Subject: Automatic tensioner for the accessory belt, six-cylinder car engine

Our new engine needs an automatic belt tensioner with two smooth pulleys that run on the belt's back, one fixed and one sprung. We will take 100,000 a year and aim to pay about 18 euros each.

The belt has seven PK ribs and is 25 mm wide. Its middle plane lies 85.5 mm in front of the mounting face, and both pulleys must keep to it within 0.5 mm. The belt maker allows no pulley under 65 mm. Belt speed averages 15 m/s and peaks at 35, and the unit should last 5,000 hours without greasing.

The engine offers one M10 tapped hole and, 31 mm from it, an 8.2 mm locating hole. Seen from the front, the locating hole lies about 75 degrees anticlockwise from the middle of the sprung pulley's sweep, and that pulley takes up slack anticlockwise. The fixed pulley may stand within 15 mm of the tapped hole, the sprung one 70 to 95 mm from it. Nothing may reach more than 130 mm from the hole's axis or 115 mm from the face. The mass limit is 1.6 kg.

The sprung pulley needs at least 40 mm of movement, with a mean force on the belt of 200 to 550 N throughout. To calm the firing pulses, the forces going back and coming forward should differ by at least a fifth of the mean. Either pulley may see 550 N.

One mechanic fits it with ordinary tools, including six-lobed bits up to size 60. It should arrive with the sprung pulley held back, so that both hands are free for the belt. Moving that pulley fully back must take under 200 N at 400 mm from the tapped hole, and the unit must stand 200 N there against its limit.

Expect -40 to +120 °C, grit and road salt, and 240 hours of salt spray to ISO 9227 without red rust.

Our plant and its suppliers cover machining, sheet metal, welding, plastics and rubber, forging, most kinds of casting, powder metal, wire work, heat treatment and plating, and we buy standard parts freely.

**Design reasoning**

Heights below run from the engine face, which lies 5.5 mm behind the base's rim. Angles run anticlockwise, seen from the front.

## What the belt and the mechanic ask

- **Running:** 200 to 550 N at the sprung pulley, over 40 mm.
- **Peak:** 550 N on either pulley, 85.5 mm out from the engine, so the pivot is a loaded cantilever.
- **Fitting:** 200 N at 400 mm is 80 N m, taken by the back stop and the base.
- **Mounting:** one bolt has to hold everything, and the locating hole sets the angle and helps against turning.

## One bolt hole, two pulleys

| Question | Chosen | Weighed against it | Why the other loses |
|---|---|---|---|
| Fixed pulley's place | on the arm's pivot axis | on its own post, up to 15 mm aside | the arm's hub has a radius of 18 mm, so the post would run through it |
| Spring | torsion coil round the hub | hydraulic strut | a strut needs a second anchorage on the engine |
| Arm length | 81 mm | 95 mm | the pulley would reach 131 mm, and the same force needs 17% more torque |
| Damping | the coil's side push on a sleeve | friction on the thrust washer alone | 0.15 × 320 N × 17 mm is 0.8 N m each way, under 6% of the mean |

Both pulleys are 72 mm across, so centres 81 mm apart leave a 9 mm gap. The arm swings 32 degrees, which moves the pulley 2 × 81 × sin 16° = 44.7 mm.

## A bolt that clamps hard while the arm stays free

The mounting bolt passes through a hollow shaft. Its 20 kN goes from the head through the dust shield, the bearing's inner ring and a retainer to a shoulder on the shaft, then through the shaft's collar into the base and the engine. None of these turn, so the bolt's torque cannot pinch the arm. The retainer's contact with the shoulder sees 20,000 / (π/4 × (23.9² − 19²)) = 121 MPa.

The bolt also chooses the bearing. It needs a 10.5 mm hole, and a 6203's 17 mm bore leaves a shaft wall of 3.25 mm. A 6202 would leave 2.25 mm. Life is ample: with a usual rating of 9.5 kN, (9500/550)³ is about 5,150 million turns, or 21,600 hours at 15 m/s. Both pulleys use the same bearing.

## Getting the force from the coil

The spring has four turns of 7 mm wire on a mean diameter of 53 mm. Its rate is E d⁴ / (64 D n) = 206,000 × 7⁴ / (64 × 53 × 4) = 36,450 N mm per radian, or 0.636 N m a degree.

| Arm position | Wind-up | Torque | Force at the pulley |
|---|---|---|---|
| Free stop | 30° | 19 N m | 236 N |
| Locked for delivery | 50° | 32 N m | 393 N |
| Back stop | 62° | 39.4 N m | 487 N |

At the back stop the wire sees 32 × 39,400 / (π × 7³) = 1,170 MPa. Chromium-silicon wire this thick has a tensile strength of about 1,800 MPa, and a torsion spring is usually kept under 70% of that, or 1,260 MPa. Wire of 6.5 mm would see 1,460 MPa at the same torque, so 7 mm is the least. That limit is for steady load. Under the belt's pulses the inside of the coil counts, at 1.11 × 1,170 = 1,300 MPa, so fatigue isn't shown yet and must be worked out from the wire's fatigue chart.

The coil tightens under load, and its bore falls from 46 mm when locked to about 45.6 mm at the back stop. The ring inside it measures 44 mm.

The spring also sits 8 mm shorter than its free length. That gives about 320 N along the axis, which holds the arm forward on its thrust washer and the pulley in the belt's plane.

## Friction that grows with the load

Each spring leg bears 22 mm along its length. At mid travel that is 29 N m / 0.022 m = 1,320 N. The rear leg's reaction pushes the first coil against an aluminium ring, and the ring presses an open polyamide sleeve on the arm's 36 mm hub. Two keys in the base stop the sleeve from turning but let it slide inward as it wears.

With a friction coefficient of 0.15 the sleeve gives 0.15 × 1,320 × 0.018 = 3.6 N m each way, a difference of 24% of the mean. The pressure is about 1,320 / (36 × 20) = 1.8 MPa.

## A pivot that carries an overhung belt

Two 25 × 20 mm composite bushes sit with their middles 31.5 mm apart. The rear one has the worst of it: up to 1,790 × 37.5 / 31.5 = 2,130 N from the damper and 550 × 27 / 31.5 = 470 N from the belt, or 2,600 / (25 × 20) = 5.2 MPa. Beside its collar the 25 mm journal sees (2 × 550 × 70 + 1,790 × 5.5) / 1,470 mm³ = 59 MPa in bending, with both belt loads and the damper in line.

## Stops, lock and the mechanic's bar

Two towers rise from the base. A finger on one is the free stop. The other takes the back stop on its flank, the rear spring leg at its foot and a 4 mm locking pin in its tip. The pin stands 41 mm from the axis, holds 32 / 0.041 = 780 N and sees 62 MPa in shear. The spring pinches it in place, and levering the arm back frees it. It stands 28 mm out of the arm, so pliers can draw it.

The six-lobed socket lies 60 mm from the pivot, beside the gap between the pulleys. At 80 N m the back lug takes (80 − 39) / 0.037 = 1,100 N on about 13.4 mm², or 82 MPa.

If the locating peg took all 80 N m, its load would be 2,580 N and its shear stress 61 MPa.

## Pieces and how 100,000 a year shapes them

The price rules out milling the arm and base from solid. Iron is 2.6 times as dense and would break the mass limit. Both are therefore aluminium die castings, cut only where they fit or rub.

| Piece | Material | Process and what it asks |
|---|---|---|
| Base | aluminium A380 | die cast; draft along the pivot, cored lock tower; engine face, shaft's seat and bore, and pin hole finished |
| Arm | aluminium A380 | die cast; 4 mm walls, ribs behind; bore, post, thread and damper track machined |
| Pivot shaft | steel C45 | headed, turned, ground, nickel plated |
| Spring | spring steel, chromium-silicon wire | coiled, zinc coated; straight 25 mm legs |
| Damping sleeve, thrust washer | PA6 | injection moulded, gated on the rim |
| Pressure ring | aluminium 6061-T6 | sawn from 44 × 1.5 mm tube, tumbled |
| Retainer | sintered steel | pressed in two levels, bore finished, zinc coated |
| Pulleys | PA6-GF30 | moulded round the bearing, tread turned |
| Dust shields | steel DC01, 1 mm | blanked and drawn, zinc coated |
| Locking pin | spring steel | cut from 4 mm wire, zinc coated |

Bought: two sealed 6203 bearings, two bushes, M10 × 30 and M10 × 115 flange bolts, and a 10 × 1.5 mm O-ring. The O-ring sits in the shaft's bore and grips the mounting bolt until the unit is fitted.

## Putting it together from the front

1. Press the shaft into the base and fit the O-ring from behind.
2. Set in the sleeve, ring and spring.
3. Press the bushes into the arm and lower it onto the free spring. Its lugs then clear the towers by 2.5 mm. Wind it past the free stop and press it down.
4. Add the thrust washer and press on the retainer.
5. Wind the arm back and insert the pin.
6. Fit the tip pulley, shield and bolt, then the idler, its shield and the mounting bolt.

## Check against the brief

| Target | Verdict |
|---|---|
| Pulleys at least 65 mm, belt 25 mm | met: 72 mm, with 29.1 mm of full-diameter tread |
| Pulley places | met: on the hole's axis (15 mm allowed), and 81 mm from it (70 to 95) |
| M10 hole, 8.2 mm locating hole | met: M10 bolt, 21 mm into the engine, and an 8 mm peg 74° from mid-sweep |
| Ordinary tools, delivered held back | met: hexagon bolts, size 60 socket, locking pin |
| Reach 130 mm, depth 115 mm | met: 117 mm, and 104.5 mm to the bolt heads |
| Mass 1.6 kg | estimated 1.39 kg; to be weighed |
| Movement 40 mm | met: 44.7 mm |
| Mean force 200 to 550 N | met at nominal size: 236 to 487 N; 4.5° less wind-up would bring the least to 200 N, so the spring's angle needs a closer tolerance |
| Force difference of a fifth | to be tested; 24% from the sleeve at 0.15 friction |
| Pulleys within 0.5 mm of the plane | tolerances and bush tilt to be added up, then tested; a jolt can move the arm back 0.25 mm |
| 550 N on either pulley | to be tested on a rig; the shaft's 59 MPa, even tripled for the sharp corner at its collar, stays under C45's yield of about 340 |
| Under 200 N to move it back | met: 98 N from the spring, about 120 N with friction |
| 200 N against the limit | to be tested; the stop's face sees 82 MPa, and A380 yields at about 160 |
| 5,000 hours, belt at up to 35 m/s | bearing fatigue life met, at 21,600 hours; spring fatigue to be worked out; seals at 9,300 rpm, grease, sleeve and bush wear to be tested |
| -40 to +120 °C, salt spray | to be tested, the spray for 240 hours once the zinc's thickness is set |
| 18 euros | not costed, quotes needed before release; cast shapes, shared bearings and pulleys, and damping without its own spring serve it |

These weak spots stay open:

- The wire has little room for more preload; if fatigue rules it out, the coil needs thicker wire and more turns.
- The back stop's face is small; if it dents, the arm's side wall must be thicker there.
- The spring is open to grit and relies on its coat, which must be of a kind that doesn't embrittle the wire.
- The 320 N depends on the spring's free length, so first springs must be gauged.
- PA6 is cheap, but hot wear of the sleeve is the main risk; if it loses more than the 1 mm it can follow, it needs a harder-wearing plastic.

design.py (build123d, millimetres) builds the pieces and their assembly, and ends with product, the parts list, where each made piece names the folder of its shop programs. Its other words: bodies: what moves as one, the first standing still; joins: how the copies of a body hold; joints: a tree, each at 0 in the pose drawn; after: joints that move first; holds_by: the pair that keeps a setting, or hand, or load; stops: copies that meet at the end of a range; springs: their two ends; order: each copy with the way it comes from, and how far; show: about six seconds of the product at work; stands: false if it is held, hung or bolted down; mounted: what a wall, door or bench holds; comes_out: pulls right out; hosted: borne by the machine named in part_of; part_of: the larger machine; yearly: how many are made in a year; spec: the ratings, loads, sizes and flows of such a product.

FILE: design.py
import math

from build123d import *

# Pieces are drawn with z along the pivot, from the back of the base's rim to the pulleys; angles run anticlockwise from the front.

# Layout
ARM_L = 81  # pivot to tip pulley
FREE_SWING, BACK_SWING = 20, 12  # from the pinned place to each stop
DRAFT, STEEP_DRAFT, CORE_DRAFT, PAD_DRAFT = 1.5, 1, 2, 15
EDGE_R, CHAMFER = 0.8, 0.5
ROLL = 20
PULLEY_TURNS, MOUNT_BOLT_TURN, PULLEY_BOLT_TURN = (8, 5), 53, 9

# Pulley, moulded round a 6203 bearing
PULLEY_D, PULLEY_W, PULLEY_Z = 72, 30, 65
RIM_T, WEB_T = 2.4, 1.8
RIM_STEP_W, RIM_STEP_H = 0.7, 0.4  # round the front edge of the tread
RIBS, RIB_T, RIB_SET = 33, 1, 1.5
BEARING_BORE, BEARING_D, BEARING_W = 17, 40, 12  # 6203
INNER_RING_D, OUTER_RING_BORE, BEARING_Z = 24.4, 24.9, 75.5
PULLEY_HUB_D, LIP_D, LIP_T = 46, 38, 1.5
MOULD_DRAFT = 0.55

# Dust shield
SHIELD_D, SHIELD_T, SHIELD_H = 52, 1, 5.5
SHIELD_FLOOR_D, SHIELD_SLOPE = 22.6, 60
SHIELD_RADII = [2.5, 3.5, 3]  # in the middle of the sheet: floor, shoulder, edge
SHIELD_Z = BEARING_Z + BEARING_W

# Bolts, both tightened to 40 N m (20 kN)
BOLT_D, BOLT_PITCH, BOLT_HOLE = 10, 1.5, 10.5
HEAD_H, FLANGE_D, FLANGE_T = 10.5, 22.3, 2
PULLEY_BOLT_AF, MOUNT_BOLT_AF = 15, 16
PULLEY_BOLT_L, MOUNT_BOLT_L, THREAD_L = 30, 115, 26
BOLT_Z = SHIELD_Z + SHIELD_T

# Spring, left-handed, so that the belt winds it tighter
WIRE_D, COIL_R, COIL_PITCH, COILS = 7, 26.5, 9, 4
COIL_Z = 8.3  # middle of the wire where the first coil starts
COIL_TOP = COIL_Z + COILS * COIL_PITCH
LEG_ANGLE, LEG_L = 210, 25  # both legs leave the coils here
PRELOAD = 50  # degrees of wind-up when pinned: 32 N m, 19 at the free stop and 39 at the back stop
SQUEEZE = 8  # its free length over the fitted one: 320 N hold the arm on the thrust washer
LEG_SEAT, LEG_BEARS = COIL_R + WIRE_D / 2, LEG_L - 3

# Base
BASE_R, FLOOR_T, RAMP_R, RIM_H = 31.5, 3, 25.5, 14
RAMP_FROM, RAMP_SPAN = 225, 285
ROOM_R = 31.8  # inside the towers, at the floor
TOWER_H, TOWER_R, TOWER_CREST_R = 44, 38.3, 40.3
TOWER_ANGLES = 140, 120, 102, 81  # left flank, end of the arc, crease, right flank
TOWER_SLOPE, TOWER_SLOPE_TURN = [(-18, 12), (6, 38)], 20  # across, z
TOWER_TIP = [(-8, 38), (-4.5, TOWER_H)]
BEAD_T, BEAD_H, BEAD_TOP = 0.4, 2.5, 36  # along the tower's sloping edge, where the dies part
FINGER_ANGLE, FINGER_R, FINGER_H = 67, 37.3, 5
LOCK_H, LOCK_FLANK = 43, 239
BUTTRESS_H, BUTTRESS_L, BUTTRESS_TOE = 36, 33, 13
LOCK_CORE_R, LOCK_CORE_ANGLE, LOCK_CORE_L, LOCK_CORE_W, LOCK_CORE_H = 41.3, 231.5, 12, 8, 28
LOCK_PLAN = [(24, -8), (31, -4.5), (34, 0.6), (39.5, 3.4), (44.5, 8.5), (46, 14), (44, 23), (36, 30), (3, 35.8), (-12, 32), (-16, 24)]  # outward at the leg, along the leg
LOCK_HEEL = [(-10, 4.5), (-1, 4.5), (5, 10.5), (6, LOCK_H)]  # along the leg, z
FOOT_AT, FOOT_ANGLE, FOOT_R, FOOT_H = 34, 216, 7.5, 7
BOSS_D, BOSS_H = 30, 7.5
SOLE_H, SOLE_SLOPE = 5, 40
POCKET, ROOT_POCKET = (19.5, 11, 8), (28.5, 9, 5)  # in the sole and under the towers: radius, length, width
ROOT_POCKETS = [(99, 7.5), (123, 7.5), (235, 2.5), (281, 2.5)]  # angle, depth
POCKET_DEPTHS = [2, 2, 2, 4, 5, 5, 5, 3]  # evenly spaced, anticlockwise from the spring's leg
PAD_D, PAD_H = 50, SOLE_H + 0.5  # engine face
PEG_D, PEG_L, PEG_R, PEG_ANGLE, PEG_CORE_D, PEG_CORE_L = 8, 6, 31, 258, 3.5, 10

# Arm
ARM_BACK, ARM_PARTING, ARM_FRONT, ARM_WALL = 44, 51, 63, 4
ARM_PLATE = ARM_FRONT - ARM_WALL
CUP_R, TIP_R, RIM_R = 28.3, 11, BASE_R
RIM_BLEND, SIDE_BLEND, PARTING_STEP = 1.8, 8, 0.15
ARM_RIB_W, PIN_BOSS_R, ABUTMENT_L, ABUTMENT_Z, BED_SPAN = 5.5, 4.5, 14, 37.5, 165
LUG_R, LUG_Z, LUG_ANGLE = 38.8, 38.5, FINGER_ANGLE - FREE_SWING
LUG_W, LUG_TIP_W, LUG_BLEND = 10, 4.5, 1.2
BACK_LUG_R, BACK_LUG_W, BACK_LUG_TIP_W = 40, 15, 10  # its stop face is as wide as the arm's side wall
TIE_R, TIE_ANGLE, TIE_L = 37, 245, 20
EAR_R, EAR_T = 38.5, 2.5
EAR_FROM, EAR_TO, EAR_OUT = LUG_ANGLE - 5, 18, -16  # its arc, and where it runs out into the rim
SOCKET_R, SOCKET_ANGLE, SOCKET_BOSS_R = 60, 223, 12
SOCKET_A, SOCKET_B, FLUTE_R, SOCKET_TURN = 13.6, 9.8, 2.4, 45  # for a hexalobular bit, ISO 10664 no. 60
MARKS = [((31.8, 14, ARM_PARTING), 6), ((-38.5, -26, ARM_FRONT), 7), ((-31, 11.5, ARM_FRONT), 7)]  # ejector pads
MARK_DEPTH = 0.25
HUB_D, HUB_Z, HUB_MOUTH_D, BORE_Z = 36, 4.5, BOSS_D + 1, 11
ARBOR_R, ARBOR_Z, ARBOR_RIBS, ARBOR_RIB_W = 21.2, 26.5, 6, 2.5
HORN_W, HORN_H = 4.2, 3  # backs the last coil against the push on its leg
CORE_R, CORE_W, CORE_SPAN = 21.9, 5.4, 34
THRUST_D, THRUST_Z = 42, 63.5
GUARD_D, GUARD_T, GUARD_Z = 43, 2.5, 73  # cup behind the tip bearing
SHOULDER_D, POST_D, POST_Z = 24, BEARING_BORE + 0.01, SHIELD_Z - 0.5  # seat for the 6203
POST_CORE_D, POST_CORE_Z, POST_THREAD_Z = 12, 61, BEARING_Z + 2
TAP_DRILL = BOLT_D - BOLT_PITCH

# Pivot
BUSH_BORE, BUSH_D, BUSH_L, BUSH_ZS = 25, 28, 20, (BORE_Z + 0.5, 43)
HOT_FIT = 0.03  # off the bushes' seat and the journal, so that the aluminium still grips them at 120 C
BUSH_SEAT_D, JOURNAL_D = BUSH_D - HOT_FIT, BUSH_BORE - HOT_FIT - 0.04  # the nickel adds 0.01 to each of the shaft's diameters
SPIGOT_D, SPIGOT_PRESS = 18, 0.02
NECK_D, NECK_PRESS, NECK_L, NECK_LEAD = 18, 0.03, 4.5, 2  # it grips in the retainer's flange, and leaves the thin nose free
SHAFT_Z, COLLAR_D, COLLAR_T = 1 - PAD_H, BOSS_D, 2.5
KEEPER_CORD, GROOVE_D, GROOVE_W, GROOVE_Z = 1.5, 12.5, 2, SHAFT_Z + 3  # an O-ring 10 x 1.5 keeps the mounting bolt in until it is fitted
END_PLAY = 0.25  # behind the hub, to the damping sleeve's lip, which catches the arm in a jolt
WASHER_D, WASHER_BORE, WASHER_T = 40, 25.4, 1.5
RETAINER_Z, RETAINER_T = THRUST_Z + WASHER_T, 4

# Damper
RING_D, RING_T, RING_L = 44, 1.5, 20
RING_SET = COIL_R - WIRE_D / 2 - RING_D / 2  # it floats toward the legs, where the coils press on it
HUB_PLAY, RING_PLAY, KEY_PLAY = 0.15, 0.2, 0.05  # of the sleeve, a side
WEAR = 1  # how far the sleeve can follow toward the hub
SLEEVE_FLANGE_D, SLEEVE_FLANGE_T, SLEEVE_LIP_D, SLEEVE_WRAP = 48, 2.5, 33, 280
KEY_SPAN, KEY_W, KEY_FROM, KEY_TO = 21, 5, 18.6, 22.5  # two keys along the coils' push: the sleeve slides on them and cannot turn

# Locking pin
PIN_D, PIN_L, PIN_HOLE, PIN_Z = 4, 60, 4.3, 31  # it stands on the floor of a blind hole in the lock tower
PIN_R, PIN_ANGLE, PIN_PULL = 41, 229, 45

UP = (Align.CENTER, Align.CENTER, Align.MIN)


def polar(r, angle):
    return Vector(r, 0).rotate(Axis.Z, angle)


def lean(height, angle):
    return height * math.tan(math.radians(angle))


TIP, SOCKET, PIN = Vector(-ARM_L, 0), polar(SOCKET_R, SOCKET_ANGLE), polar(PIN_R, PIN_ANGLE)


def level(z, turn=0):
    return Plane.XY.offset(z).rotated((0, 0, turn))


def edge_at(builder, r, angle, z):
    return min(builder.edges(), key=lambda edge: (edge @ 0.5 - polar(r, angle) - (0, 0, z)).length)


def turned(points):
    """The solid of a half section about the z axis: (r, z), or (r, z, radius) at a rounded corner."""
    with BuildPart() as body:
        with BuildSketch(Plane.XZ) as section:
            Polygon(*[p[:2] for p in points], align=None)
            for r, z, radius in (p for p in points if len(p) == 3):
                fillet(section.vertices().sort_by_distance((r, z))[0], radius)
        revolve(axis=Axis.Z)
    return body.part


def along_coil(section, start, span):
    """A section (r, height over the wire's middle) swept along the spring, from start degrees after its first coil begins."""
    with BuildPart() as body:
        with BuildSketch(Plane.XZ):
            Polygon(*section, align=None)
        sweep(path=Edge.make_helix(COIL_PITCH, COIL_PITCH * span / 360, COIL_R, lefthand=True), is_frenet=True)
    return body.part.moved(Location((0, 0, COIL_Z + COIL_PITCH * start / 360), (0, 0, LEG_ANGLE - start)))


def make_spring():
    """As it sits: wound up and pressed shorter."""
    with BuildPart() as spring:
        with BuildSketch(Plane.XZ):
            with Locations((COIL_R, 0)):
                Circle(WIRE_D / 2)
        sweep(path=Edge.make_helix(COIL_PITCH, COILS * COIL_PITCH, COIL_R, lefthand=True), is_frenet=True)
        for end in spring.faces().filter_by(GeomType.PLANE):
            extrude(end, LEG_L)
    return spring.part


def tower_side():
    """All that lies under the stop tower's sloping edge and its tip."""
    with BuildPart() as side:
        for turn, foot in ((TOWER_SLOPE_TURN, TOWER_SLOPE), (0, TOWER_TIP)):
            (u0, z0), (u1, z1) = foot
            with BuildSketch(Plane.XZ.rotated((0, 0, turn))):
                Polygon((u0 - z0 * (u1 - u0) / (z1 - z0), 0), (25, 0), (25, z1), (u1, z1), align=None)
            extrude(amount=-60)
    return side.part


def stop_tower():
    left, bend, crease, right = TOWER_ANGLES
    with BuildPart() as tower:
        with BuildSketch(level(TOWER_H)) as plan:
            with BuildLine():
                CenterArc((0, 0), TOWER_R, bend, left - bend)
                Polyline(polar(TOWER_R, bend), polar(TOWER_CREST_R, crease), polar(TOWER_CREST_R, right), polar(COIL_R, right), polar(COIL_R, left), polar(TOWER_R, left))
            make_face()
            fillet([plan.vertices().sort_by_distance(polar(TOWER_CREST_R, angle))[0] for angle in (left, crease, right)], 1.6)
        extrude(amount=-TOWER_H, taper=STEEP_DRAFT)
        add(tower_side(), mode=Mode.INTERSECT)
        fillet(edge_at(tower, TOWER_CREST_R, 90, TOWER_H), EDGE_R)
        with BuildSketch(level(BEAD_TOP)):
            offset(plan.sketch_local, BEAD_T - lean(TOWER_H - BEAD_TOP, STEEP_DRAFT))
        skin = extrude(amount=-BEAD_TOP, taper=STEEP_DRAFT, mode=Mode.PRIVATE)
        add(skin & (tower_side() - Pos(0, 0, -BEAD_H) * tower_side()))
        with BuildSketch(level(TOWER_H)) as finger:
            Polygon(polar(COIL_R, FINGER_ANGLE), polar(FINGER_R, FINGER_ANGLE), polar(FINGER_R + 0.5, right + 2), polar(COIL_R, right + 4), align=None)
            fillet(finger.vertices().sort_by(Axis.X)[-1], 1.5)
        extrude(amount=-FINGER_H, taper=STEEP_DRAFT)
    return tower.part


def lock_tower():
    """Takes the locking pin in its tip, the back stop on its flank and the push of the spring's leg at its foot."""
    with BuildPart() as tower:
        with BuildSketch(level(0, LEG_ANGLE)) as plan:
            Polygon(*LOCK_PLAN, align=None)
            fillet(plan.vertices(), 2)
        extrude(amount=LOCK_H, taper=STEEP_DRAFT)
        with BuildSketch(Plane.YZ.rotated((0, 0, LEG_ANGLE))):  # the heel, sloping down to the rim
            Polygon(*LOCK_HEEL, (LOCK_HEEL[0][0], LOCK_H), align=None)
        extrude(amount=60, mode=Mode.SUBTRACT)
        with BuildSketch(Plane.YZ.rotated((0, 0, LOCK_FLANK))):  # the back stop, and the buttress that runs from it round the leg's tip to the rim
            Polygon((0, LOCK_H), (lean(LOCK_H - BUTTRESS_H, STEEP_DRAFT), BUTTRESS_H), (BUTTRESS_L, BUTTRESS_TOE), (40, BUTTRESS_TOE), (40, LOCK_H), align=None)
        extrude(amount=60, both=True, mode=Mode.SUBTRACT)
    return tower.part


def lock_core(wall=0):
    with BuildSketch() as plan:
        with Locations(polar(LOCK_CORE_R, LOCK_CORE_ANGLE)):
            SlotOverall(LOCK_CORE_L + 2 * wall, LOCK_CORE_W + 2 * wall, rotation=LEG_ANGLE + 90)
    return plan.sketch


def back_pocket(r, length, width, angle, depth):
    with BuildPart() as pocket:
        with BuildSketch(level(-PAD_H)):
            with Locations((r, 0)):
                SlotOverall(length, width, rotation=90)
        extrude(amount=depth, taper=2 * CORE_DRAFT)
        fillet(pocket.edges().group_by(Axis.Z)[-1], 1)
    return pocket.part.rotate(Axis.Z, angle)


def sole():
    """Deepens the floor, which carries the towers' loads to the shaft."""
    left, bend, crease, right = TOWER_ANGLES
    with BuildPart() as body:
        with BuildSketch():
            Circle(BASE_R - 0.3)
        with BuildSketch():
            Polygon(*[polar(TOWER_R - 1, angle) for angle in (right + 3, crease, bend, left - 3)], (0, 0), align=None)
        with BuildSketch(level(0, LEG_ANGLE)):
            Polygon(*[(0.98 * u, 0.98 * v) for u, v in LOCK_PLAN], align=None)
        extrude(amount=-SOLE_H, taper=SOLE_SLOPE)
        with BuildSketch():
            add(lock_core(1.5))
        extrude(amount=-SOLE_H, taper=CORE_DRAFT)
        with BuildSketch(level(-SOLE_H)):
            Circle(PAD_D / 2)
        extrude(amount=SOLE_H - PAD_H, taper=PAD_DRAFT)
        with BuildSketch(level(-SOLE_H)):
            with Locations(polar(PEG_R, PEG_ANGLE)):
                Circle(PEG_D / 2)
        extrude(amount=SOLE_H - PAD_H - PEG_L, taper=CORE_DRAFT)
        chamfer(body.edges().sort_by(Axis.Z)[0], 0.8)
        with Locations(polar(PEG_R, PEG_ANGLE) - (0, 0, PAD_H + PEG_L)):
            Cone(PEG_CORE_D / 2, PEG_CORE_D / 2 - lean(PEG_CORE_L, CORE_DRAFT), PEG_CORE_L, align=UP, mode=Mode.SUBTRACT)
    return body.part


def spring_room():
    """What the base leaves free for the spring: a floor round the shaft's boss, a helical ramp under the first coil, and a slot for the leg."""
    inner, outer, top = RAMP_R - 2, RAMP_R + 10, -WIRE_D / 2
    foot = top - RIM_H
    seat = LEG_SEAT - lean(COIL_Z - FLOOR_T, DRAFT)
    with BuildPart() as ramp:
        add(along_coil([(inner, foot), (outer, foot), (outer, top), (inner, top)], LEG_ANGLE - RAMP_FROM, RAMP_SPAN))
        add(turned([(0, FLOOR_T), (RAMP_R - 0.3, FLOOR_T, EDGE_R), (RAMP_R + 0.2, RIM_H), (0, RIM_H)]), mode=Mode.SUBTRACT)
        with BuildSketch(level(0, RAMP_FROM - RAMP_SPAN)):  # draft on its high end
            with Locations((30, -2)):
                Rectangle(20, 6)
        extrude(amount=16, taper=-5, mode=Mode.SUBTRACT)
    with BuildPart() as room:
        add(turned([(0, BOSS_H), (BOSS_D / 2 - lean(BOSS_H - FLOOR_T, CORE_DRAFT), BOSS_H), (BOSS_D / 2, FLOOR_T, EDGE_R),
                    (ROOM_R, FLOOR_T, EDGE_R), (ROOM_R + lean(TOWER_H, DRAFT), FLOOR_T + TOWER_H), (0, FLOOR_T + TOWER_H)]))
        with BuildSketch(level(FLOOR_T, LEG_ANGLE)):
            Polygon((RAMP_R, 0), (seat, 0), (seat, LEG_L + 1), (0, LEG_L + 1), align=None)
        extrude(amount=TOWER_H, taper=-DRAFT)
        add(ramp.part, mode=Mode.SUBTRACT)
        with Locations(polar(FOOT_AT, FOOT_ANGLE) + (0, 0, FLOOR_T)):  # blends the lock tower's corner into the ramp
            Cone(FOOT_R, FOOT_R - FOOT_H, FOOT_H, align=UP, mode=Mode.SUBTRACT)
    return room.part


def make_base():
    with BuildPart() as base:
        Cone(BASE_R, BASE_R - lean(RIM_H, DRAFT), RIM_H, align=UP)
        add(stop_tower())
        add(lock_tower())
        add(spring_room(), mode=Mode.SUBTRACT)
        with BuildSketch(level(FLOOR_T, LEG_ANGLE)) as keys:  # for the damping sleeve
            with GridLocations(0, KEY_SPAN, 1, 2):
                Rectangle(KEY_TO, KEY_W, align=(Align.MIN, Align.CENTER))
            Circle(KEY_FROM, mode=Mode.SUBTRACT)
            fillet(keys.vertices(), 0.5)
        extrude(amount=SLEEVE_FLANGE_T - 0.3, taper=CORE_DRAFT)
        add(sole())
        for k, depth in enumerate(POCKET_DEPTHS):
            add(back_pocket(*POCKET, LEG_ANGLE + k * 360 / len(POCKET_DEPTHS), depth), mode=Mode.SUBTRACT)
        for angle, depth in ROOT_POCKETS:
            add(back_pocket(*ROOT_POCKET, angle, depth), mode=Mode.SUBTRACT)
        with BuildSketch(level(-SOLE_H)):
            add(lock_core())
        extrude(amount=SOLE_H + LOCK_CORE_H, taper=CORE_DRAFT, mode=Mode.SUBTRACT)
        with Locations((0, 0, -PAD_H)):
            Cylinder(SPIGOT_D / 2, BOSS_H + PAD_H, align=UP, mode=Mode.SUBTRACT)
        with Locations(PIN + (0, 0, PIN_Z)):
            Cylinder(PIN_HOLE / 2, LOCK_H, align=UP, mode=Mode.SUBTRACT)
    return base.part


def arm_plan(inset=0):
    """Straight sides round the spring cup, the tip and the socket's boss."""
    rounds = [(Vector(), CUP_R - inset), (TIP, TIP_R - inset), (SOCKET, SOCKET_BOSS_R - inset)]
    ways = [math.degrees(math.atan2((b - a).Y, (b - a).X) - math.acos((r - s) / (b - a).length)) for (a, r), (b, s) in zip(rounds, rounds[1:] + rounds)]
    with BuildSketch() as plan:
        with BuildLine():
            arcs = [CenterArc(at, r, ways[k - 1], (ways[k] - ways[k - 1]) % 360) for k, (at, r) in enumerate(rounds)]
            for k in range(3):
                Line(arcs[k - 1] @ 1, arcs[k] @ 0)
        make_face()
    return plan.sketch


def arm_pockets():
    with BuildPart() as pockets:
        with BuildSketch(level(ARM_BACK)):
            add(arm_plan(ARM_WALL))
        extrude(amount=ARM_PLATE - ARM_BACK, taper=CORE_DRAFT)
        for at, angle, r in ((0, 0, CUP_R), (ARM_L, 180, TIP_R + 1), (SOCKET_R, SOCKET_ANGLE, SOCKET_BOSS_R - 1), (PIN_R, PIN_ANGLE, PIN_BOSS_R)):
            with Locations(Rot(0, 0, angle) * Pos(at, 0, ARM_BACK)):
                Cone(r, r + lean(ARM_PLATE - ARM_BACK, CORE_DRAFT), ARM_PLATE - ARM_BACK, align=UP, mode=Mode.SUBTRACT)
        with BuildSketch(level(ARM_PLATE)):  # ribs: through the pin's boss, and behind the spring's leg
            with Locations(Rot(0, 0, PIN_ANGLE) * Pos(PIN_R, 0), Rot(0, 0, LEG_ANGLE) * Pos(50, -LEG_BEARS)):
                Rectangle(76, ARM_RIB_W)
            with Locations(Rot(0, 0, TIE_ANGLE) * Pos(TIE_R, 0)):  # ties the back stop to the pin's boss
                Rectangle(ARM_RIB_W, TIE_L)
        extrude(amount=ARM_BACK - ARM_PLATE, taper=CORE_DRAFT, mode=Mode.SUBTRACT)
        fillet(pockets.edges().filter_by_position(Axis.Z, ARM_BACK + 1, ARM_FRONT), 1)
    return pockets.part

def stop_lug(face, way, r, width, tip):
    """Hangs from the rim. Its stop face lies at the angle face, and it slopes away anticlockwise (way 1) or clockwise (-1)."""
    foot = lean(ARM_PARTING - LUG_Z, STEEP_DRAFT)
    with BuildPart() as lug:
        with BuildSketch(Plane.XZ.rotated((0, 0, face - 45))) as section:
            Polygon((RIM_R - 1, ARM_PARTING), (RIM_R - 1, ARM_BACK), (RIM_R + 1, ARM_BACK), (RIM_R + 1.5, LUG_Z), (r - foot, LUG_Z), (r, ARM_PARTING), align=None)
            fillet(section.vertices().group_by(Axis.Y)[0], 1.2)
        revolve(axis=Axis.Z, revolution_arc=90)
        with BuildSketch(Plane.YZ.rotated((0, 0, face))):
            side = [(0, ARM_PARTING), (foot, LUG_Z), (tip, LUG_Z), (width, ARM_PARTING - EAR_T), (width + 0.1, ARM_PARTING)]
            Polygon(*[(way * across, z) for across, z in side][::way], align=None)
        extrude(amount=50, mode=Mode.INTERSECT)
        stop = lug.faces().sort_by(Axis((0, 0, 0), polar(1, face + 90 * way)))[0]
        fillet([e for e in stop.edges() if (e @ 0.5).Z < ARM_BACK - 1 or math.hypot((e @ 0.5).X, (e @ 0.5).Y) > r - 1], EDGE_R)
    return lug.part


def socket():
    """Takes the bit with which the fitter winds the arm back."""
    with BuildPart() as lobes:
        with BuildSketch(level(ARM_PARTING)) as plan:
            Circle(SOCKET_A / 2)
            with PolarLocations(SOCKET_B / 2 + FLUTE_R, 6):
                Circle(FLUTE_R, mode=Mode.SUBTRACT)
            fillet(plan.vertices(), 1.1)
        extrude(amount=ARM_FRONT - ARM_PARTING)
        draft(lobes.faces().filter_by(GeomType.CYLINDER), level(ARM_PARTING), -DRAFT)
        add(turned([(0, ARM_BACK), (SOCKET_A / 2 + 0.6, ARM_BACK), (SOCKET_A / 2 + 0.2, ARM_PARTING), (0, ARM_PARTING)]))
    return lobes.part.moved(Pos(SOCKET) * Rot(0, 0, SOCKET_TURN))


def behind_parting():
    """The parting line steps up to the arm's front round the tip, behind the cup."""
    return turned([(0, -20), (200, -20), (200, ARM_PARTING), (GUARD_D / 2 + 6, ARM_PARTING), (GUARD_D / 2 + 4, ARM_FRONT), (0, ARM_FRONT)]).moved(Pos(TIP) * Rot(0, 0, 180))


def hub():
    """A machined track where the damper rubs; further forward, ribs guide the coils and keep the damper in place."""
    r = HUB_D / 2
    with BuildPart() as body:
        with BuildSketch(level(ARBOR_Z, LEG_ANGLE)) as plan:
            Circle(r + 0.7)
            with PolarLocations(ARBOR_R - 3, ARBOR_RIBS):
                Rectangle(6, ARBOR_RIB_W)
            fillet(plan.vertices(), EDGE_R)
        extrude(amount=ARM_BACK - ARBOR_Z, taper=-STEEP_DRAFT)
        with BuildSketch(level(ARM_BACK, LEG_ANGLE)):
            Rectangle(COIL_R - WIRE_D / 2 + 0.2, HORN_W, align=(Align.MIN, Align.CENTER))
        extrude(amount=-HORN_H, taper=CORE_DRAFT)
        add(turned([(0, HUB_Z), (r - CHAMFER, HUB_Z), (r, HUB_Z + CHAMFER), (r, ARBOR_Z), (0, ARBOR_Z)]))
    return body.part


def hub_cores():
    pitch = 360 / ARBOR_RIBS
    with BuildPart() as core:
        with BuildSketch(level(ARM_BACK)):
            SlotArc(CenterArc((0, 0), CORE_R, (pitch - CORE_SPAN) / 2, CORE_SPAN, mode=Mode.PRIVATE), CORE_W)
        extrude(amount=ARM_PLATE - ARM_BACK, taper=CORE_DRAFT)
        fillet(core.edges().group_by(Axis.Z)[-1], 1)
    return [Rot(0, 0, LEG_ANGLE + k * pitch) * core.part for k in range(ARBOR_RIBS)]


def arm_body():
    """Drafted both ways from the parting line, which shows as a small step along the side."""
    with BuildPart() as back:
        with BuildSketch(level(ARM_FRONT)):
            add(arm_plan(-lean(ARM_FRONT - ARM_PARTING, DRAFT)))
        extrude(amount=ARM_BACK - ARM_FRONT, taper=DRAFT)
        add(behind_parting(), mode=Mode.INTERSECT)
        with Locations((0, 0, ARM_BACK)):
            Cone(RIM_R - lean(ARM_PARTING - ARM_BACK, DRAFT), RIM_R, ARM_PARTING - ARM_BACK, align=UP)
        fillet(edge_at(back, RIM_R, 130, (ARM_BACK + ARM_PARTING) / 2), SIDE_BLEND)
    with BuildPart() as body:
        with BuildSketch(level(ARM_PARTING)):
            add(arm_plan(PARTING_STEP))
        extrude(amount=ARM_FRONT - ARM_PARTING, taper=DRAFT)
        fillet(body.edges().group_by(Axis.Z)[-1], EDGE_R)
        add(back.part)
        add(turned([(0, ARM_BACK), (RIM_R - 1, ARM_BACK), (RIM_R - 1, ARM_PARTING), (CUP_R - 0.3, ARM_PARTING, RIM_BLEND), (CUP_R - 0.4, ARM_PLATE), (0, ARM_PLATE)]))
        with BuildSketch(level(ARM_PARTING)):  # the ear that backs the lug
            with BuildLine():
                ear = CenterArc((0, 0), EAR_R, EAR_TO, EAR_FROM - EAR_TO)
                TangentArc(ear @ 0, polar(RIM_R - 1, EAR_OUT), tangent=-(ear % 0))
                Polyline(polar(RIM_R - 1, EAR_OUT), (0, 0), ear @ 1)
            make_face()
        extrude(amount=-EAR_T, taper=STEEP_DRAFT)
    return body.part


def spring_seat():
    """What the arm leaves free for the spring: a helical bed for the last coil, and a slot for the leg."""
    over, inside = WIRE_D / 2, COIL_R - WIRE_D / 2
    bed = along_coil([(inside - 0.3, -over), (RIM_R + 0.9, -over), (RIM_R + 0.7, over), (inside - 0.1, over)], COILS * 360 - BED_SPAN, BED_SPAN)
    depth, end = over + 0.1, -LEG_L - 1
    seat = LEG_SEAT - lean(depth, CORE_DRAFT)
    with BuildPart() as slot:
        with BuildSketch(level(COIL_TOP + depth, LEG_ANGLE)):
            Polygon((inside - 0.05, 1), (inside - 0.05, -3), (inside - 6, end + 10), (inside - 0.5, end), (seat, end), (seat, 1), align=None)
        extrude(amount=ABUTMENT_Z - COIL_TOP - depth, taper=-CORE_DRAFT)
    return [bed, slot.part]


def bearing_post():
    """Carries the tip pulley's 6203, inside a cup that keeps grit from its rear seal."""
    guard, shoulder, post, floor = GUARD_D / 2, SHOULDER_D / 2, POST_D / 2, ARM_FRONT + 0.5
    return turned([(0, ARM_FRONT - GUARD_T), (guard, ARM_FRONT - GUARD_T), (guard + 0.3, ARM_FRONT), (guard, GUARD_Z), (guard - GUARD_T + 0.5, GUARD_Z),
                   (guard - GUARD_T, floor, 1.5), (shoulder + 0.5, floor, 1.5), (shoulder, BEARING_Z), (post, BEARING_Z),
                   (post, POST_Z - CHAMFER), (post - CHAMFER, POST_Z), (0, POST_Z)])


def post_hole():
    """The bolt passes clear through the thin post; its thread lies in the thick boss under the bearing's shoulder."""
    return turned([(0, ARM_BACK), (POST_CORE_D / 2 + 1, ARM_BACK), (POST_CORE_D / 2, POST_CORE_Z, 0.6), (BOLT_D / 2, POST_CORE_Z),
                   (BOLT_D / 2, POST_THREAD_Z), (BOLT_HOLE / 2, POST_THREAD_Z), (BOLT_HOLE / 2, POST_Z), (0, POST_Z)])


def hub_bore():
    """One seat for both bushes, with a lead-in at each end."""
    seat, mouth = BUSH_SEAT_D / 2, HUB_MOUTH_D / 2
    return turned([(0, HUB_Z), (mouth + 0.3, HUB_Z), (mouth, BORE_Z), (seat + lean(1, 20), BORE_Z), (seat, BORE_Z + 1),
                   (seat, THRUST_Z - CHAMFER), (seat + CHAMFER, THRUST_Z), (0, THRUST_Z)])


def make_arm():
    with BuildPart() as arm:
        add(arm_body())
        add(stop_lug(LUG_ANGLE, -1, LUG_R, LUG_W, LUG_TIP_W))
        fillet(edge_at(arm, RIM_R, LUG_ANGLE, (ARM_BACK + ARM_PARTING) / 2), LUG_BLEND)
        add(stop_lug(LOCK_FLANK + BACK_SWING, 1, BACK_LUG_R, BACK_LUG_W, BACK_LUG_TIP_W))  # the back stop
        with BuildSketch(level(LUG_Z)):  # keeps that stop clear of the pockets
            add(arm_plan(ARM_WALL - 0.4))
        extrude(amount=ARM_BACK - LUG_Z, taper=CORE_DRAFT, mode=Mode.SUBTRACT)
        with BuildSketch(level(ARM_PARTING, ROLL)):
            with Locations((0, -PULLEY_D / 2)):
                Rectangle(PULLEY_D, BACK_LUG_W, align=(Align.CENTER, Align.MAX))
        extrude(amount=LUG_Z - ARM_PARTING, taper=-STEEP_DRAFT, mode=Mode.SUBTRACT)
        add(arm_pockets(), mode=Mode.SUBTRACT)
        add(hub())
        add(hub_cores(), mode=Mode.SUBTRACT)
        with BuildSketch(level(ARM_BACK, LEG_ANGLE)):  # the leg's abutment
            with Locations((LEG_SEAT + ABUTMENT_L / 3, -LEG_BEARS)):
                Rectangle(ABUTMENT_L, ARM_RIB_W - 2 * lean(ARM_PLATE - ARM_BACK, CORE_DRAFT))
        extrude(amount=ABUTMENT_Z - ARM_BACK, taper=CORE_DRAFT)
        for room in spring_seat():
            add(room, mode=Mode.SUBTRACT)
        with BuildSketch(level(ARM_FRONT)):
            Circle(THRUST_D / 2)
        extrude(amount=THRUST_Z - ARM_FRONT, taper=PAD_DRAFT)
        with Locations(TIP):
            add(bearing_post())
            add(post_hole(), mode=Mode.SUBTRACT)
        add(hub_bore(), mode=Mode.SUBTRACT)
        add(socket(), mode=Mode.SUBTRACT)
        with Locations(PIN + (0, 0, ARM_BACK)):
            Cylinder(PIN_HOLE / 2, ARM_FRONT - ARM_BACK, align=UP, mode=Mode.SUBTRACT)
        for at, d in MARKS:
            with Locations(at):
                Cone(d / 2 - 0.1, d / 2 + 0.1, 2 * MARK_DEPTH, mode=Mode.SUBTRACT)
    return arm.part


def make_pulley():
    """Its origin is the middle of the bearing."""
    back = PULLEY_Z - BEARING_Z - BEARING_W / 2
    front, lip, web = back + PULLEY_W, BEARING_W / 2 + LIP_T, WEB_T / 2
    r, rim, boss, seat = PULLEY_D / 2, PULLEY_D / 2 - RIM_T, PULLEY_HUB_D / 2, BEARING_D / 2
    high = 1 - back
    wall, flank = lean(front, STEEP_DRAFT), lean(lip, STEEP_DRAFT)
    with BuildPart() as ribs:
        with BuildSketch(Plane.YZ):
            Polygon(*[(way * y, way * z) for way in (1, -1) for y, z in ((RIB_T / 2, -high), (RIB_T / 2 + lean(high, MOULD_DRAFT), 0), (RIB_T / 2, high))], align=None)
        extrude(amount=r)
        add(turned([(boss - 1, -lip), (boss, -lip), (rim + 0.1, back + RIB_SET), (rim + 0.1, front - RIB_SET), (boss, lip), (boss - 1, lip)]), mode=Mode.INTERSECT)
    halves = [[(seat, way * BEARING_W / 2), (LIP_D / 2, way * BEARING_W / 2), (LIP_D / 2 + 0.1, way * lip), (boss, way * lip),
               (boss + flank, way * web, 0.5), (rim - wall, way * web, 0.5), (rim, end)] for way, end in ((-1, back), (1, front))]
    tread = [(r - CHAMFER, back), (r, back + CHAMFER), (r, front - RIM_STEP_H), (r - RIM_STEP_W, front - RIM_STEP_H), (r - RIM_STEP_W, front)]
    with BuildPart() as pulley:
        add(turned(halves[0] + tread + halves[1][::-1]))
        with PolarLocations(0, RIBS):
            add(ribs.part)
    return pulley.part


def shield_line():
    """The middle of the shield's sheet, from the axis to beyond its trimmed edge."""
    mid, brim = SHIELD_T / 2, SHIELD_D / 2 - 1.5
    foot = SHIELD_FLOOR_D / 2 + lean(SHIELD_RADII[0], SHIELD_SLOPE / 2)
    knee = foot + lean(SHIELD_H, 90 - SHIELD_SLOPE)
    with BuildLine() as line:
        FilletPolyline((0, mid), (foot, mid), (knee, mid + SHIELD_H), (brim, mid + SHIELD_H), (brim + 4, mid + SHIELD_H - 4), radius=SHIELD_RADII)
    return line.wire()


def make_shield():
    with BuildPart() as shield:
        with BuildSketch(Plane.XZ):
            trace(shield_line(), SHIELD_T)
        revolve(axis=Axis.Z)
        Cylinder(SHIELD_D / 2, 3 * SHIELD_H, mode=Mode.INTERSECT)
        Cylinder(BOLT_HOLE / 2, 3 * SHIELD_T, mode=Mode.SUBTRACT)
    return shield.part


def shaft_steps():
    """Diameter, from, to: knurled spigot in the base, collar, journal, neck for the retainer, seat for the 6203."""
    return [(SPIGOT_D + SPIGOT_PRESS, SHAFT_Z, BOSS_H), (COLLAR_D, BOSS_H, BOSS_H + COLLAR_T), (JOURNAL_D, BOSS_H + COLLAR_T, RETAINER_Z),
            (NECK_D + NECK_PRESS, RETAINER_Z, RETAINER_Z + NECK_L), (BEARING_BORE, RETAINER_Z + NECK_L, POST_Z)]


def make_shaft():
    with BuildPart() as shaft:
        for d, low, high in shaft_steps():
            with Locations((0, 0, low)):
                Cylinder(d / 2, high - low, align=UP)
        rounds = shaft.edges().filter_by(GeomType.CIRCLE)
        chamfer([rounds.group_by(SortBy.RADIUS)[-2].sort_by(Axis.Z)[-1], rounds.sort_by(Axis.Z)[0], rounds.sort_by(Axis.Z)[-1]], CHAMFER)
        with Locations((0, 0, RETAINER_Z + NECK_L)):
            Cone((NECK_D + NECK_PRESS) / 2, BEARING_BORE / 2, NECK_LEAD, align=UP)
        Hole(BOLT_HOLE / 2)
        with Locations((0, 0, GROOVE_Z)):
            Cylinder(GROOVE_D / 2, GROOVE_W, mode=Mode.SUBTRACT)
    return shaft.part


def make_retainer():
    with BuildPart() as retainer:
        Cylinder(WASHER_D / 2, RETAINER_T, align=UP)
        Cylinder(SHOULDER_D / 2, BEARING_Z - RETAINER_Z, align=UP)
        fillet(retainer.edges().filter_by(GeomType.CIRCLE).group_by(Axis.Z)[1].sort_by(SortBy.RADIUS)[0], EDGE_R)
        Cylinder(NECK_D / 2, BEARING_Z - RETAINER_Z, align=UP, mode=Mode.SUBTRACT)
        chamfer(retainer.edges().group_by(Axis.Z)[0].sort_by(SortBy.RADIUS)[0], CHAMFER)
    return retainer.part


def make_thrust_washer():
    with BuildPart() as washer:
        with BuildSketch():
            Circle(WASHER_D / 2)
            Circle(WASHER_BORE / 2, mode=Mode.SUBTRACT)
        extrude(amount=WASHER_T)
    return washer.part


def sleeve_notches():
    with BuildPart() as notches:
        with BuildSketch():
            with GridLocations(0, KEY_SPAN, 1, 2):
                Rectangle(SLEEVE_FLANGE_D / 2, KEY_W + 2 * KEY_PLAY, align=(Align.MIN, Align.CENTER))
        extrude(amount=SLEEVE_FLANGE_T, taper=CORE_DRAFT)
    return notches.part


def make_sleeve():
    """Open at -x and thickest at +x, where the first coils press half of it on the hub, through the ring. A lip lies behind the hub's end."""
    top, lip = SLEEVE_FLANGE_T + RING_L, HUB_Z - FLOOR_T - END_PLAY
    with BuildPart() as sleeve:
        with BuildSketch():
            Circle(SLEEVE_FLANGE_D / 2)
        extrude(amount=SLEEVE_FLANGE_T, taper=STEEP_DRAFT)
        with BuildSketch(level(SLEEVE_FLANGE_T)):
            with Locations((RING_SET + RING_PLAY, 0)):
                Circle(RING_D / 2 - RING_T - RING_PLAY)
        extrude(amount=RING_L, taper=MOULD_DRAFT)
        with BuildSketch(level(lip)):
            with Locations((-HUB_PLAY, 0)):
                Circle(HUB_D / 2 + HUB_PLAY)
        extrude(amount=top, taper=-MOULD_DRAFT, mode=Mode.SUBTRACT)
        with BuildSketch():
            with Locations((WEAR / 2, 0)):
                Circle(SLEEVE_LIP_D / 2)
            Polygon((0, 0), *[polar(SLEEVE_FLANGE_D, angle) for angle in (SLEEVE_WRAP / 2, 360 - SLEEVE_WRAP / 2)], align=None)
        extrude(amount=top, taper=-STEEP_DRAFT, mode=Mode.SUBTRACT)
        add(sleeve_notches(), mode=Mode.SUBTRACT)
    return sleeve.part


def make_ring():
    with BuildPart() as ring:
        with BuildSketch():
            Circle(RING_D / 2)
            Circle(RING_D / 2 - RING_T, mode=Mode.SUBTRACT)
        extrude(amount=RING_L)
    return ring.part


def make_pin():
    with BuildPart() as pin:
        Cylinder(PIN_D / 2, PIN_L, align=UP)
        chamfer(pin.edges().filter_by(GeomType.CIRCLE), CHAMFER)
    return pin.part


def make_bolt(flats, length):
    with BuildPart() as bolt:
        with BuildSketch():
            RegularPolygon(flats / 2, 6, major_radius=False)
        extrude(amount=HEAD_H)
        Cone(0.475 * flats + lean(HEAD_H, 60), 0.475 * flats, HEAD_H, align=UP, mode=Mode.INTERSECT)
        add(turned([(0, -length), (BOLT_D / 2 - 1, -length), (BOLT_D / 2, BOLT_PITCH - length), (BOLT_D / 2, 0),
                    (FLANGE_D / 2, 0), (FLANGE_D / 2, FLANGE_T, EDGE_R), (flats / 2 - 0.2, FLANGE_T + 2), (0, FLANGE_T + 2)]))
    return bolt.part


def make_keeper():
    with BuildPart() as keeper:
        Torus((BOLT_D + KEEPER_CORD) / 2, KEEPER_CORD / 2)
    return keeper.part


def make_bearing_ring(bore, outside):
    with BuildPart() as ring:
        Cylinder(outside / 2, BEARING_W, align=UP)
        Cylinder(bore / 2, BEARING_W, align=UP, mode=Mode.SUBTRACT)
    return ring.part


def make_bush():
    with BuildPart() as bush:
        Cylinder(BUSH_D / 2, BUSH_L, align=UP)
        chamfer(bush.edges().filter_by(GeomType.CIRCLE), 1, lean(1, 20), reference=bush.faces().filter_by(GeomType.CYLINDER)[0])
        Cylinder(BUSH_BORE / 2, BUSH_L, align=UP, mode=Mode.SUBTRACT)
        with Locations((0, -BUSH_D / 2, 0)):
            Box(0.3, BUSH_D, BUSH_L, align=UP, mode=Mode.SUBTRACT)  # the joint
    return bush.part


POSE = Pos(0, (PULLEY_Z + PULLEY_W) / 2, PULLEY_D / 2) * Rot(90, 0, 0) * Rot(0, 0, -ROLL)


def place(z, at=Vector(), turn=0):
    return POSE * Location((at.X, at.Y, z), (0, 0, turn))


def point(z, at=Vector()):
    return list(place(z, at).position)


if __name__ == "__main__":
    pulley, shield, bush = make_pulley(), make_shield(), make_bush()
    inner, outer = make_bearing_ring(BEARING_BORE, INNER_RING_D), make_bearing_ring(OUTER_RING_BORE, BEARING_D)
    axes = Vector(), TIP
    assembly = Compound(children=[
        place(0) * make_base(),  # Base-1
        place(0) * make_shaft(),  # Pivot shaft-1
        place(FLOOR_T, turn=LEG_ANGLE) * make_sleeve(),  # Damping sleeve-1
        place(FLOOR_T + SLEEVE_FLANGE_T, polar(RING_SET, LEG_ANGLE)) * make_ring(),  # Pressure ring-1
        place(COIL_Z, turn=LEG_ANGLE) * make_spring(),  # Torsion spring-1
        place(0) * make_arm(),  # Arm-1
        *[place(z, turn=90) * bush for z in BUSH_ZS],  # Pivot bush
        place(THRUST_Z) * make_thrust_washer(),  # Thrust washer-1
        place(RETAINER_Z) * make_retainer(),  # Retainer-1
        *[place(BEARING_Z, at) * inner for at in axes],  # Bearing inner ring
        *[place(BEARING_Z, at) * outer for at in axes],  # Bearing outer ring
        *[place(BEARING_Z + BEARING_W / 2, at, turn) * pulley for at, turn in zip(axes, PULLEY_TURNS)],  # Pulley
        *[place(SHIELD_Z, at) * shield for at in axes],  # Dust shield
        place(BOLT_Z, turn=MOUNT_BOLT_TURN) * make_bolt(MOUNT_BOLT_AF, MOUNT_BOLT_L),  # Mounting bolt-1
        place(BOLT_Z, TIP, PULLEY_BOLT_TURN) * make_bolt(PULLEY_BOLT_AF, PULLEY_BOLT_L),  # Pulley bolt-1
        place(GROOVE_Z) * make_keeper(),  # Bolt keeper-1
        place(PIN_Z, PIN) * make_pin(),  # Locking pin-1
    ])

FRONT, BACK = [0, -1, 0], [0, 1, 0]
LEG_TIPS = [point(z, polar(COIL_R, LEG_ANGLE) + polar(way * LEG_L, LEG_ANGLE - 90)) for z, way in ((COIL_Z, -1), (COIL_TOP, 1))]


def across(angle):
    return list(polar(1, angle - ROLL).rotate(Axis.X, 90))


def thread(length):
    return [{"male": True, "d": BOLT_D, "pitch": BOLT_PITCH, "from": [0, 0, THREAD_L - length], "to": [0, 0, -length]}]


def put(*copies, travel, side=FRONT):
    return {"put": list(copies), "from": side, "travel": travel}


product = {
    "name": "Twin-pulley belt tensioner",
    "yearly": 100000,
    "part_of": "car engine",
    "stands": False,
    "mounted": ["Base-1", "Mounting bolt-1"],

    "pieces": {
        "Base": {"folder": "base", "material": "aluminium A380", "finish": "cast aluminium"},
        "Arm": {"folder": "arm", "material": "aluminium A380", "finish": "cast aluminium"},
        "Pivot shaft": {"folder": "shaft", "material": "steel C45", "finish": "nickel steel"},
        "Torsion spring": {"folder": "spring", "material": "spring steel", "finish": "zinc steel"},  # chromium-silicon wire
        "Damping sleeve": {"folder": "sleeve", "material": "PA6", "finish": "cream plastic"},
        "Pressure ring": {"folder": "ring", "material": "aluminium 6061-T6", "finish": "aluminium"},
        "Thrust washer": {"folder": "thrust_washer", "material": "PA6", "finish": "cream plastic"},
        "Retainer": {"folder": "retainer", "material": "sintered steel", "finish": "zinc steel"},
        "Pulley": {"folder": "pulley", "material": "PA6-GF30", "finish": "black plastic"},
        "Dust shield": {"folder": "shield", "material": "steel DC01", "finish": "zinc steel"},
        "Locking pin": {"folder": "pin", "material": "spring steel", "finish": "zinc steel"},
        "Bearing inner ring": {"bought": "BEARING 6203"},  # sealed on both sides, C3 clearance, greased for life
        "Bearing outer ring": {"bought": "BEARING 6203"},
        "Pivot bush": {"bought": "wrapped composite bush 25 x 28 x 20", "material": "mild steel strip with sintered bronze and PTFE lining", "finish": "tin-plated steel", "grams": 19},
        "Pulley bolt": {"bought": "hex flange bolt M10 x 30, class 10.9, zinc plated, with locking patch", "material": "steel, class 10.9", "finish": "zinc steel", "grams": 34, "threads": thread(PULLEY_BOLT_L)},
        "Mounting bolt": {"bought": "hex flange bolt M10 x 115, class 10.9, zinc plated, with locking patch", "material": "steel, class 10.9", "finish": "zinc steel", "grams": 89, "threads": thread(MOUNT_BOLT_L), "hosted": True},
        "Bolt keeper": {"bought": "ORING 10x1.5", "material": "rubber NBR"},
    },
    "bodies": {
        "base": ["Base-1"],
        "arm": ["Arm-1", "Pivot bush-1", "Pivot bush-2", "Bearing inner ring-2", "Dust shield-2", "Pulley bolt-1"],
        "idler": ["Pulley-1", "Bearing outer ring-1"],
        "tip pulley": ["Pulley-2", "Bearing outer ring-2"],
        "pin": ["Locking pin-1"],
    },
    "joins": [
        ["Pivot shaft-1", "Base-1", "press"], ["Retainer-1", "Pivot shaft-1", "press"],
        ["Pivot bush-1", "Arm-1", "press"], ["Pivot bush-2", "Arm-1", "press"],
        ["Bearing inner ring-1", "Pivot shaft-1", "press"], ["Bearing inner ring-2", "Arm-1", "press"],
        ["Pulley-1", "Bearing outer ring-1", "overmould"], ["Pulley-2", "Bearing outer ring-2", "overmould"],
    ],
    "joints": [
        {"name": "pin", "type": "slide", "on": "base", "moves": "pin", "at": point(PIN_Z, PIN), "axis": FRONT, "range": [0, PIN_PULL], "comes_out": True},  # the spring pinches it until the arm is levered back
        {"name": "swing", "type": "hinge", "on": "base", "moves": "arm", "at": point(ARM_BACK), "axis": FRONT, "range": [-BACK_SWING, FREE_SWING], "after": {"pin": PIN_PULL}, "holds_by": "load"},  # the belt
        {"name": "idler", "type": "hinge", "on": "base", "moves": "idler", "at": point(BEARING_Z), "axis": FRONT},
        {"name": "tip pulley", "type": "hinge", "on": "arm", "moves": "tip pulley", "at": point(BEARING_Z, TIP), "axis": FRONT},
    ],
    "stops": [{"joint": "swing", "at": at, "between": ["Arm-1", "Base-1"]} for at in (-BACK_SWING, FREE_SWING)] + [{"joint": "pin", "at": 0, "between": ["Locking pin-1", "Base-1"]}],
    "springs": [{"copy": "Torsion spring-1", "from": ["base", LEG_TIPS[0]], "to": ["arm", LEG_TIPS[1]]}],
    "spec": {
        "loads": [{"on": "Pulley-2", "newtons": 550, "way": across(90)}, {"on": "Pulley-1", "newtons": 550, "way": across(0)},
                  {"joint": "swing", "newton_metres": 80}],  # 200 N on the fitter's bar
        "mates": [["Mounting bolt-1", "M10"]],
    },
    "order": [
        {"put": ["Base-1"]},
        put("Pivot shaft-1", travel=50),
        put("Bolt keeper-1", travel=10, side=BACK),
        put("Damping sleeve-1", travel=90),
        put("Pressure ring-1", travel=90),
        put("Torsion spring-1", travel=90),
        {"group": "arm", "steps": [{"put": ["Arm-1"]}, put("Pivot bush-1", travel=30, side=BACK), put("Pivot bush-2", travel=30)]},  # each from its own end, on a stepped mandrel
        put("@arm", travel=90),  # it rests on the free spring with its lugs above the towers, is wound past the free stop and pressed home
        put("Thrust washer-1", travel=30),
        put("Retainer-1", travel=30),
        put("Locking pin-1", travel=40),  # with the arm wound back from the free stop
        *[step for k, bolt in ((2, "Pulley bolt-1"), (1, "Mounting bolt-1")) for step in (
            {"group": f"pulley {k}", "steps": [{"put": [f"Bearing inner ring-{k}", f"Bearing outer ring-{k}"]}, put(f"Pulley-{k}", travel=30)]},  # moulded in place
            put(f"@pulley {k}", travel=35), put(f"Dust shield-{k}", travel=15), put(bolt, travel=45 if k == 2 else 130))],
    ],
    "show": [
        {"move": {"pin": PIN_PULL}, "seconds": 1},
        {"move": {"swing": FREE_SWING}, "seconds": 1},
        {"move": {"swing": -BACK_SWING, "idler": 360, "tip pulley": 360}, "seconds": 1.5},
        {"move": {"swing": 12, "idler": 720, "tip pulley": 720}, "seconds": 1, "steady": True},
        {"move": {"swing": 6, "idler": 1080, "tip pulley": 1080}, "seconds": 0.8, "steady": True},
        {"move": {"swing": 10, "idler": 1440, "tip pulley": 1440}, "seconds": 0.8, "steady": True},
    ],
}
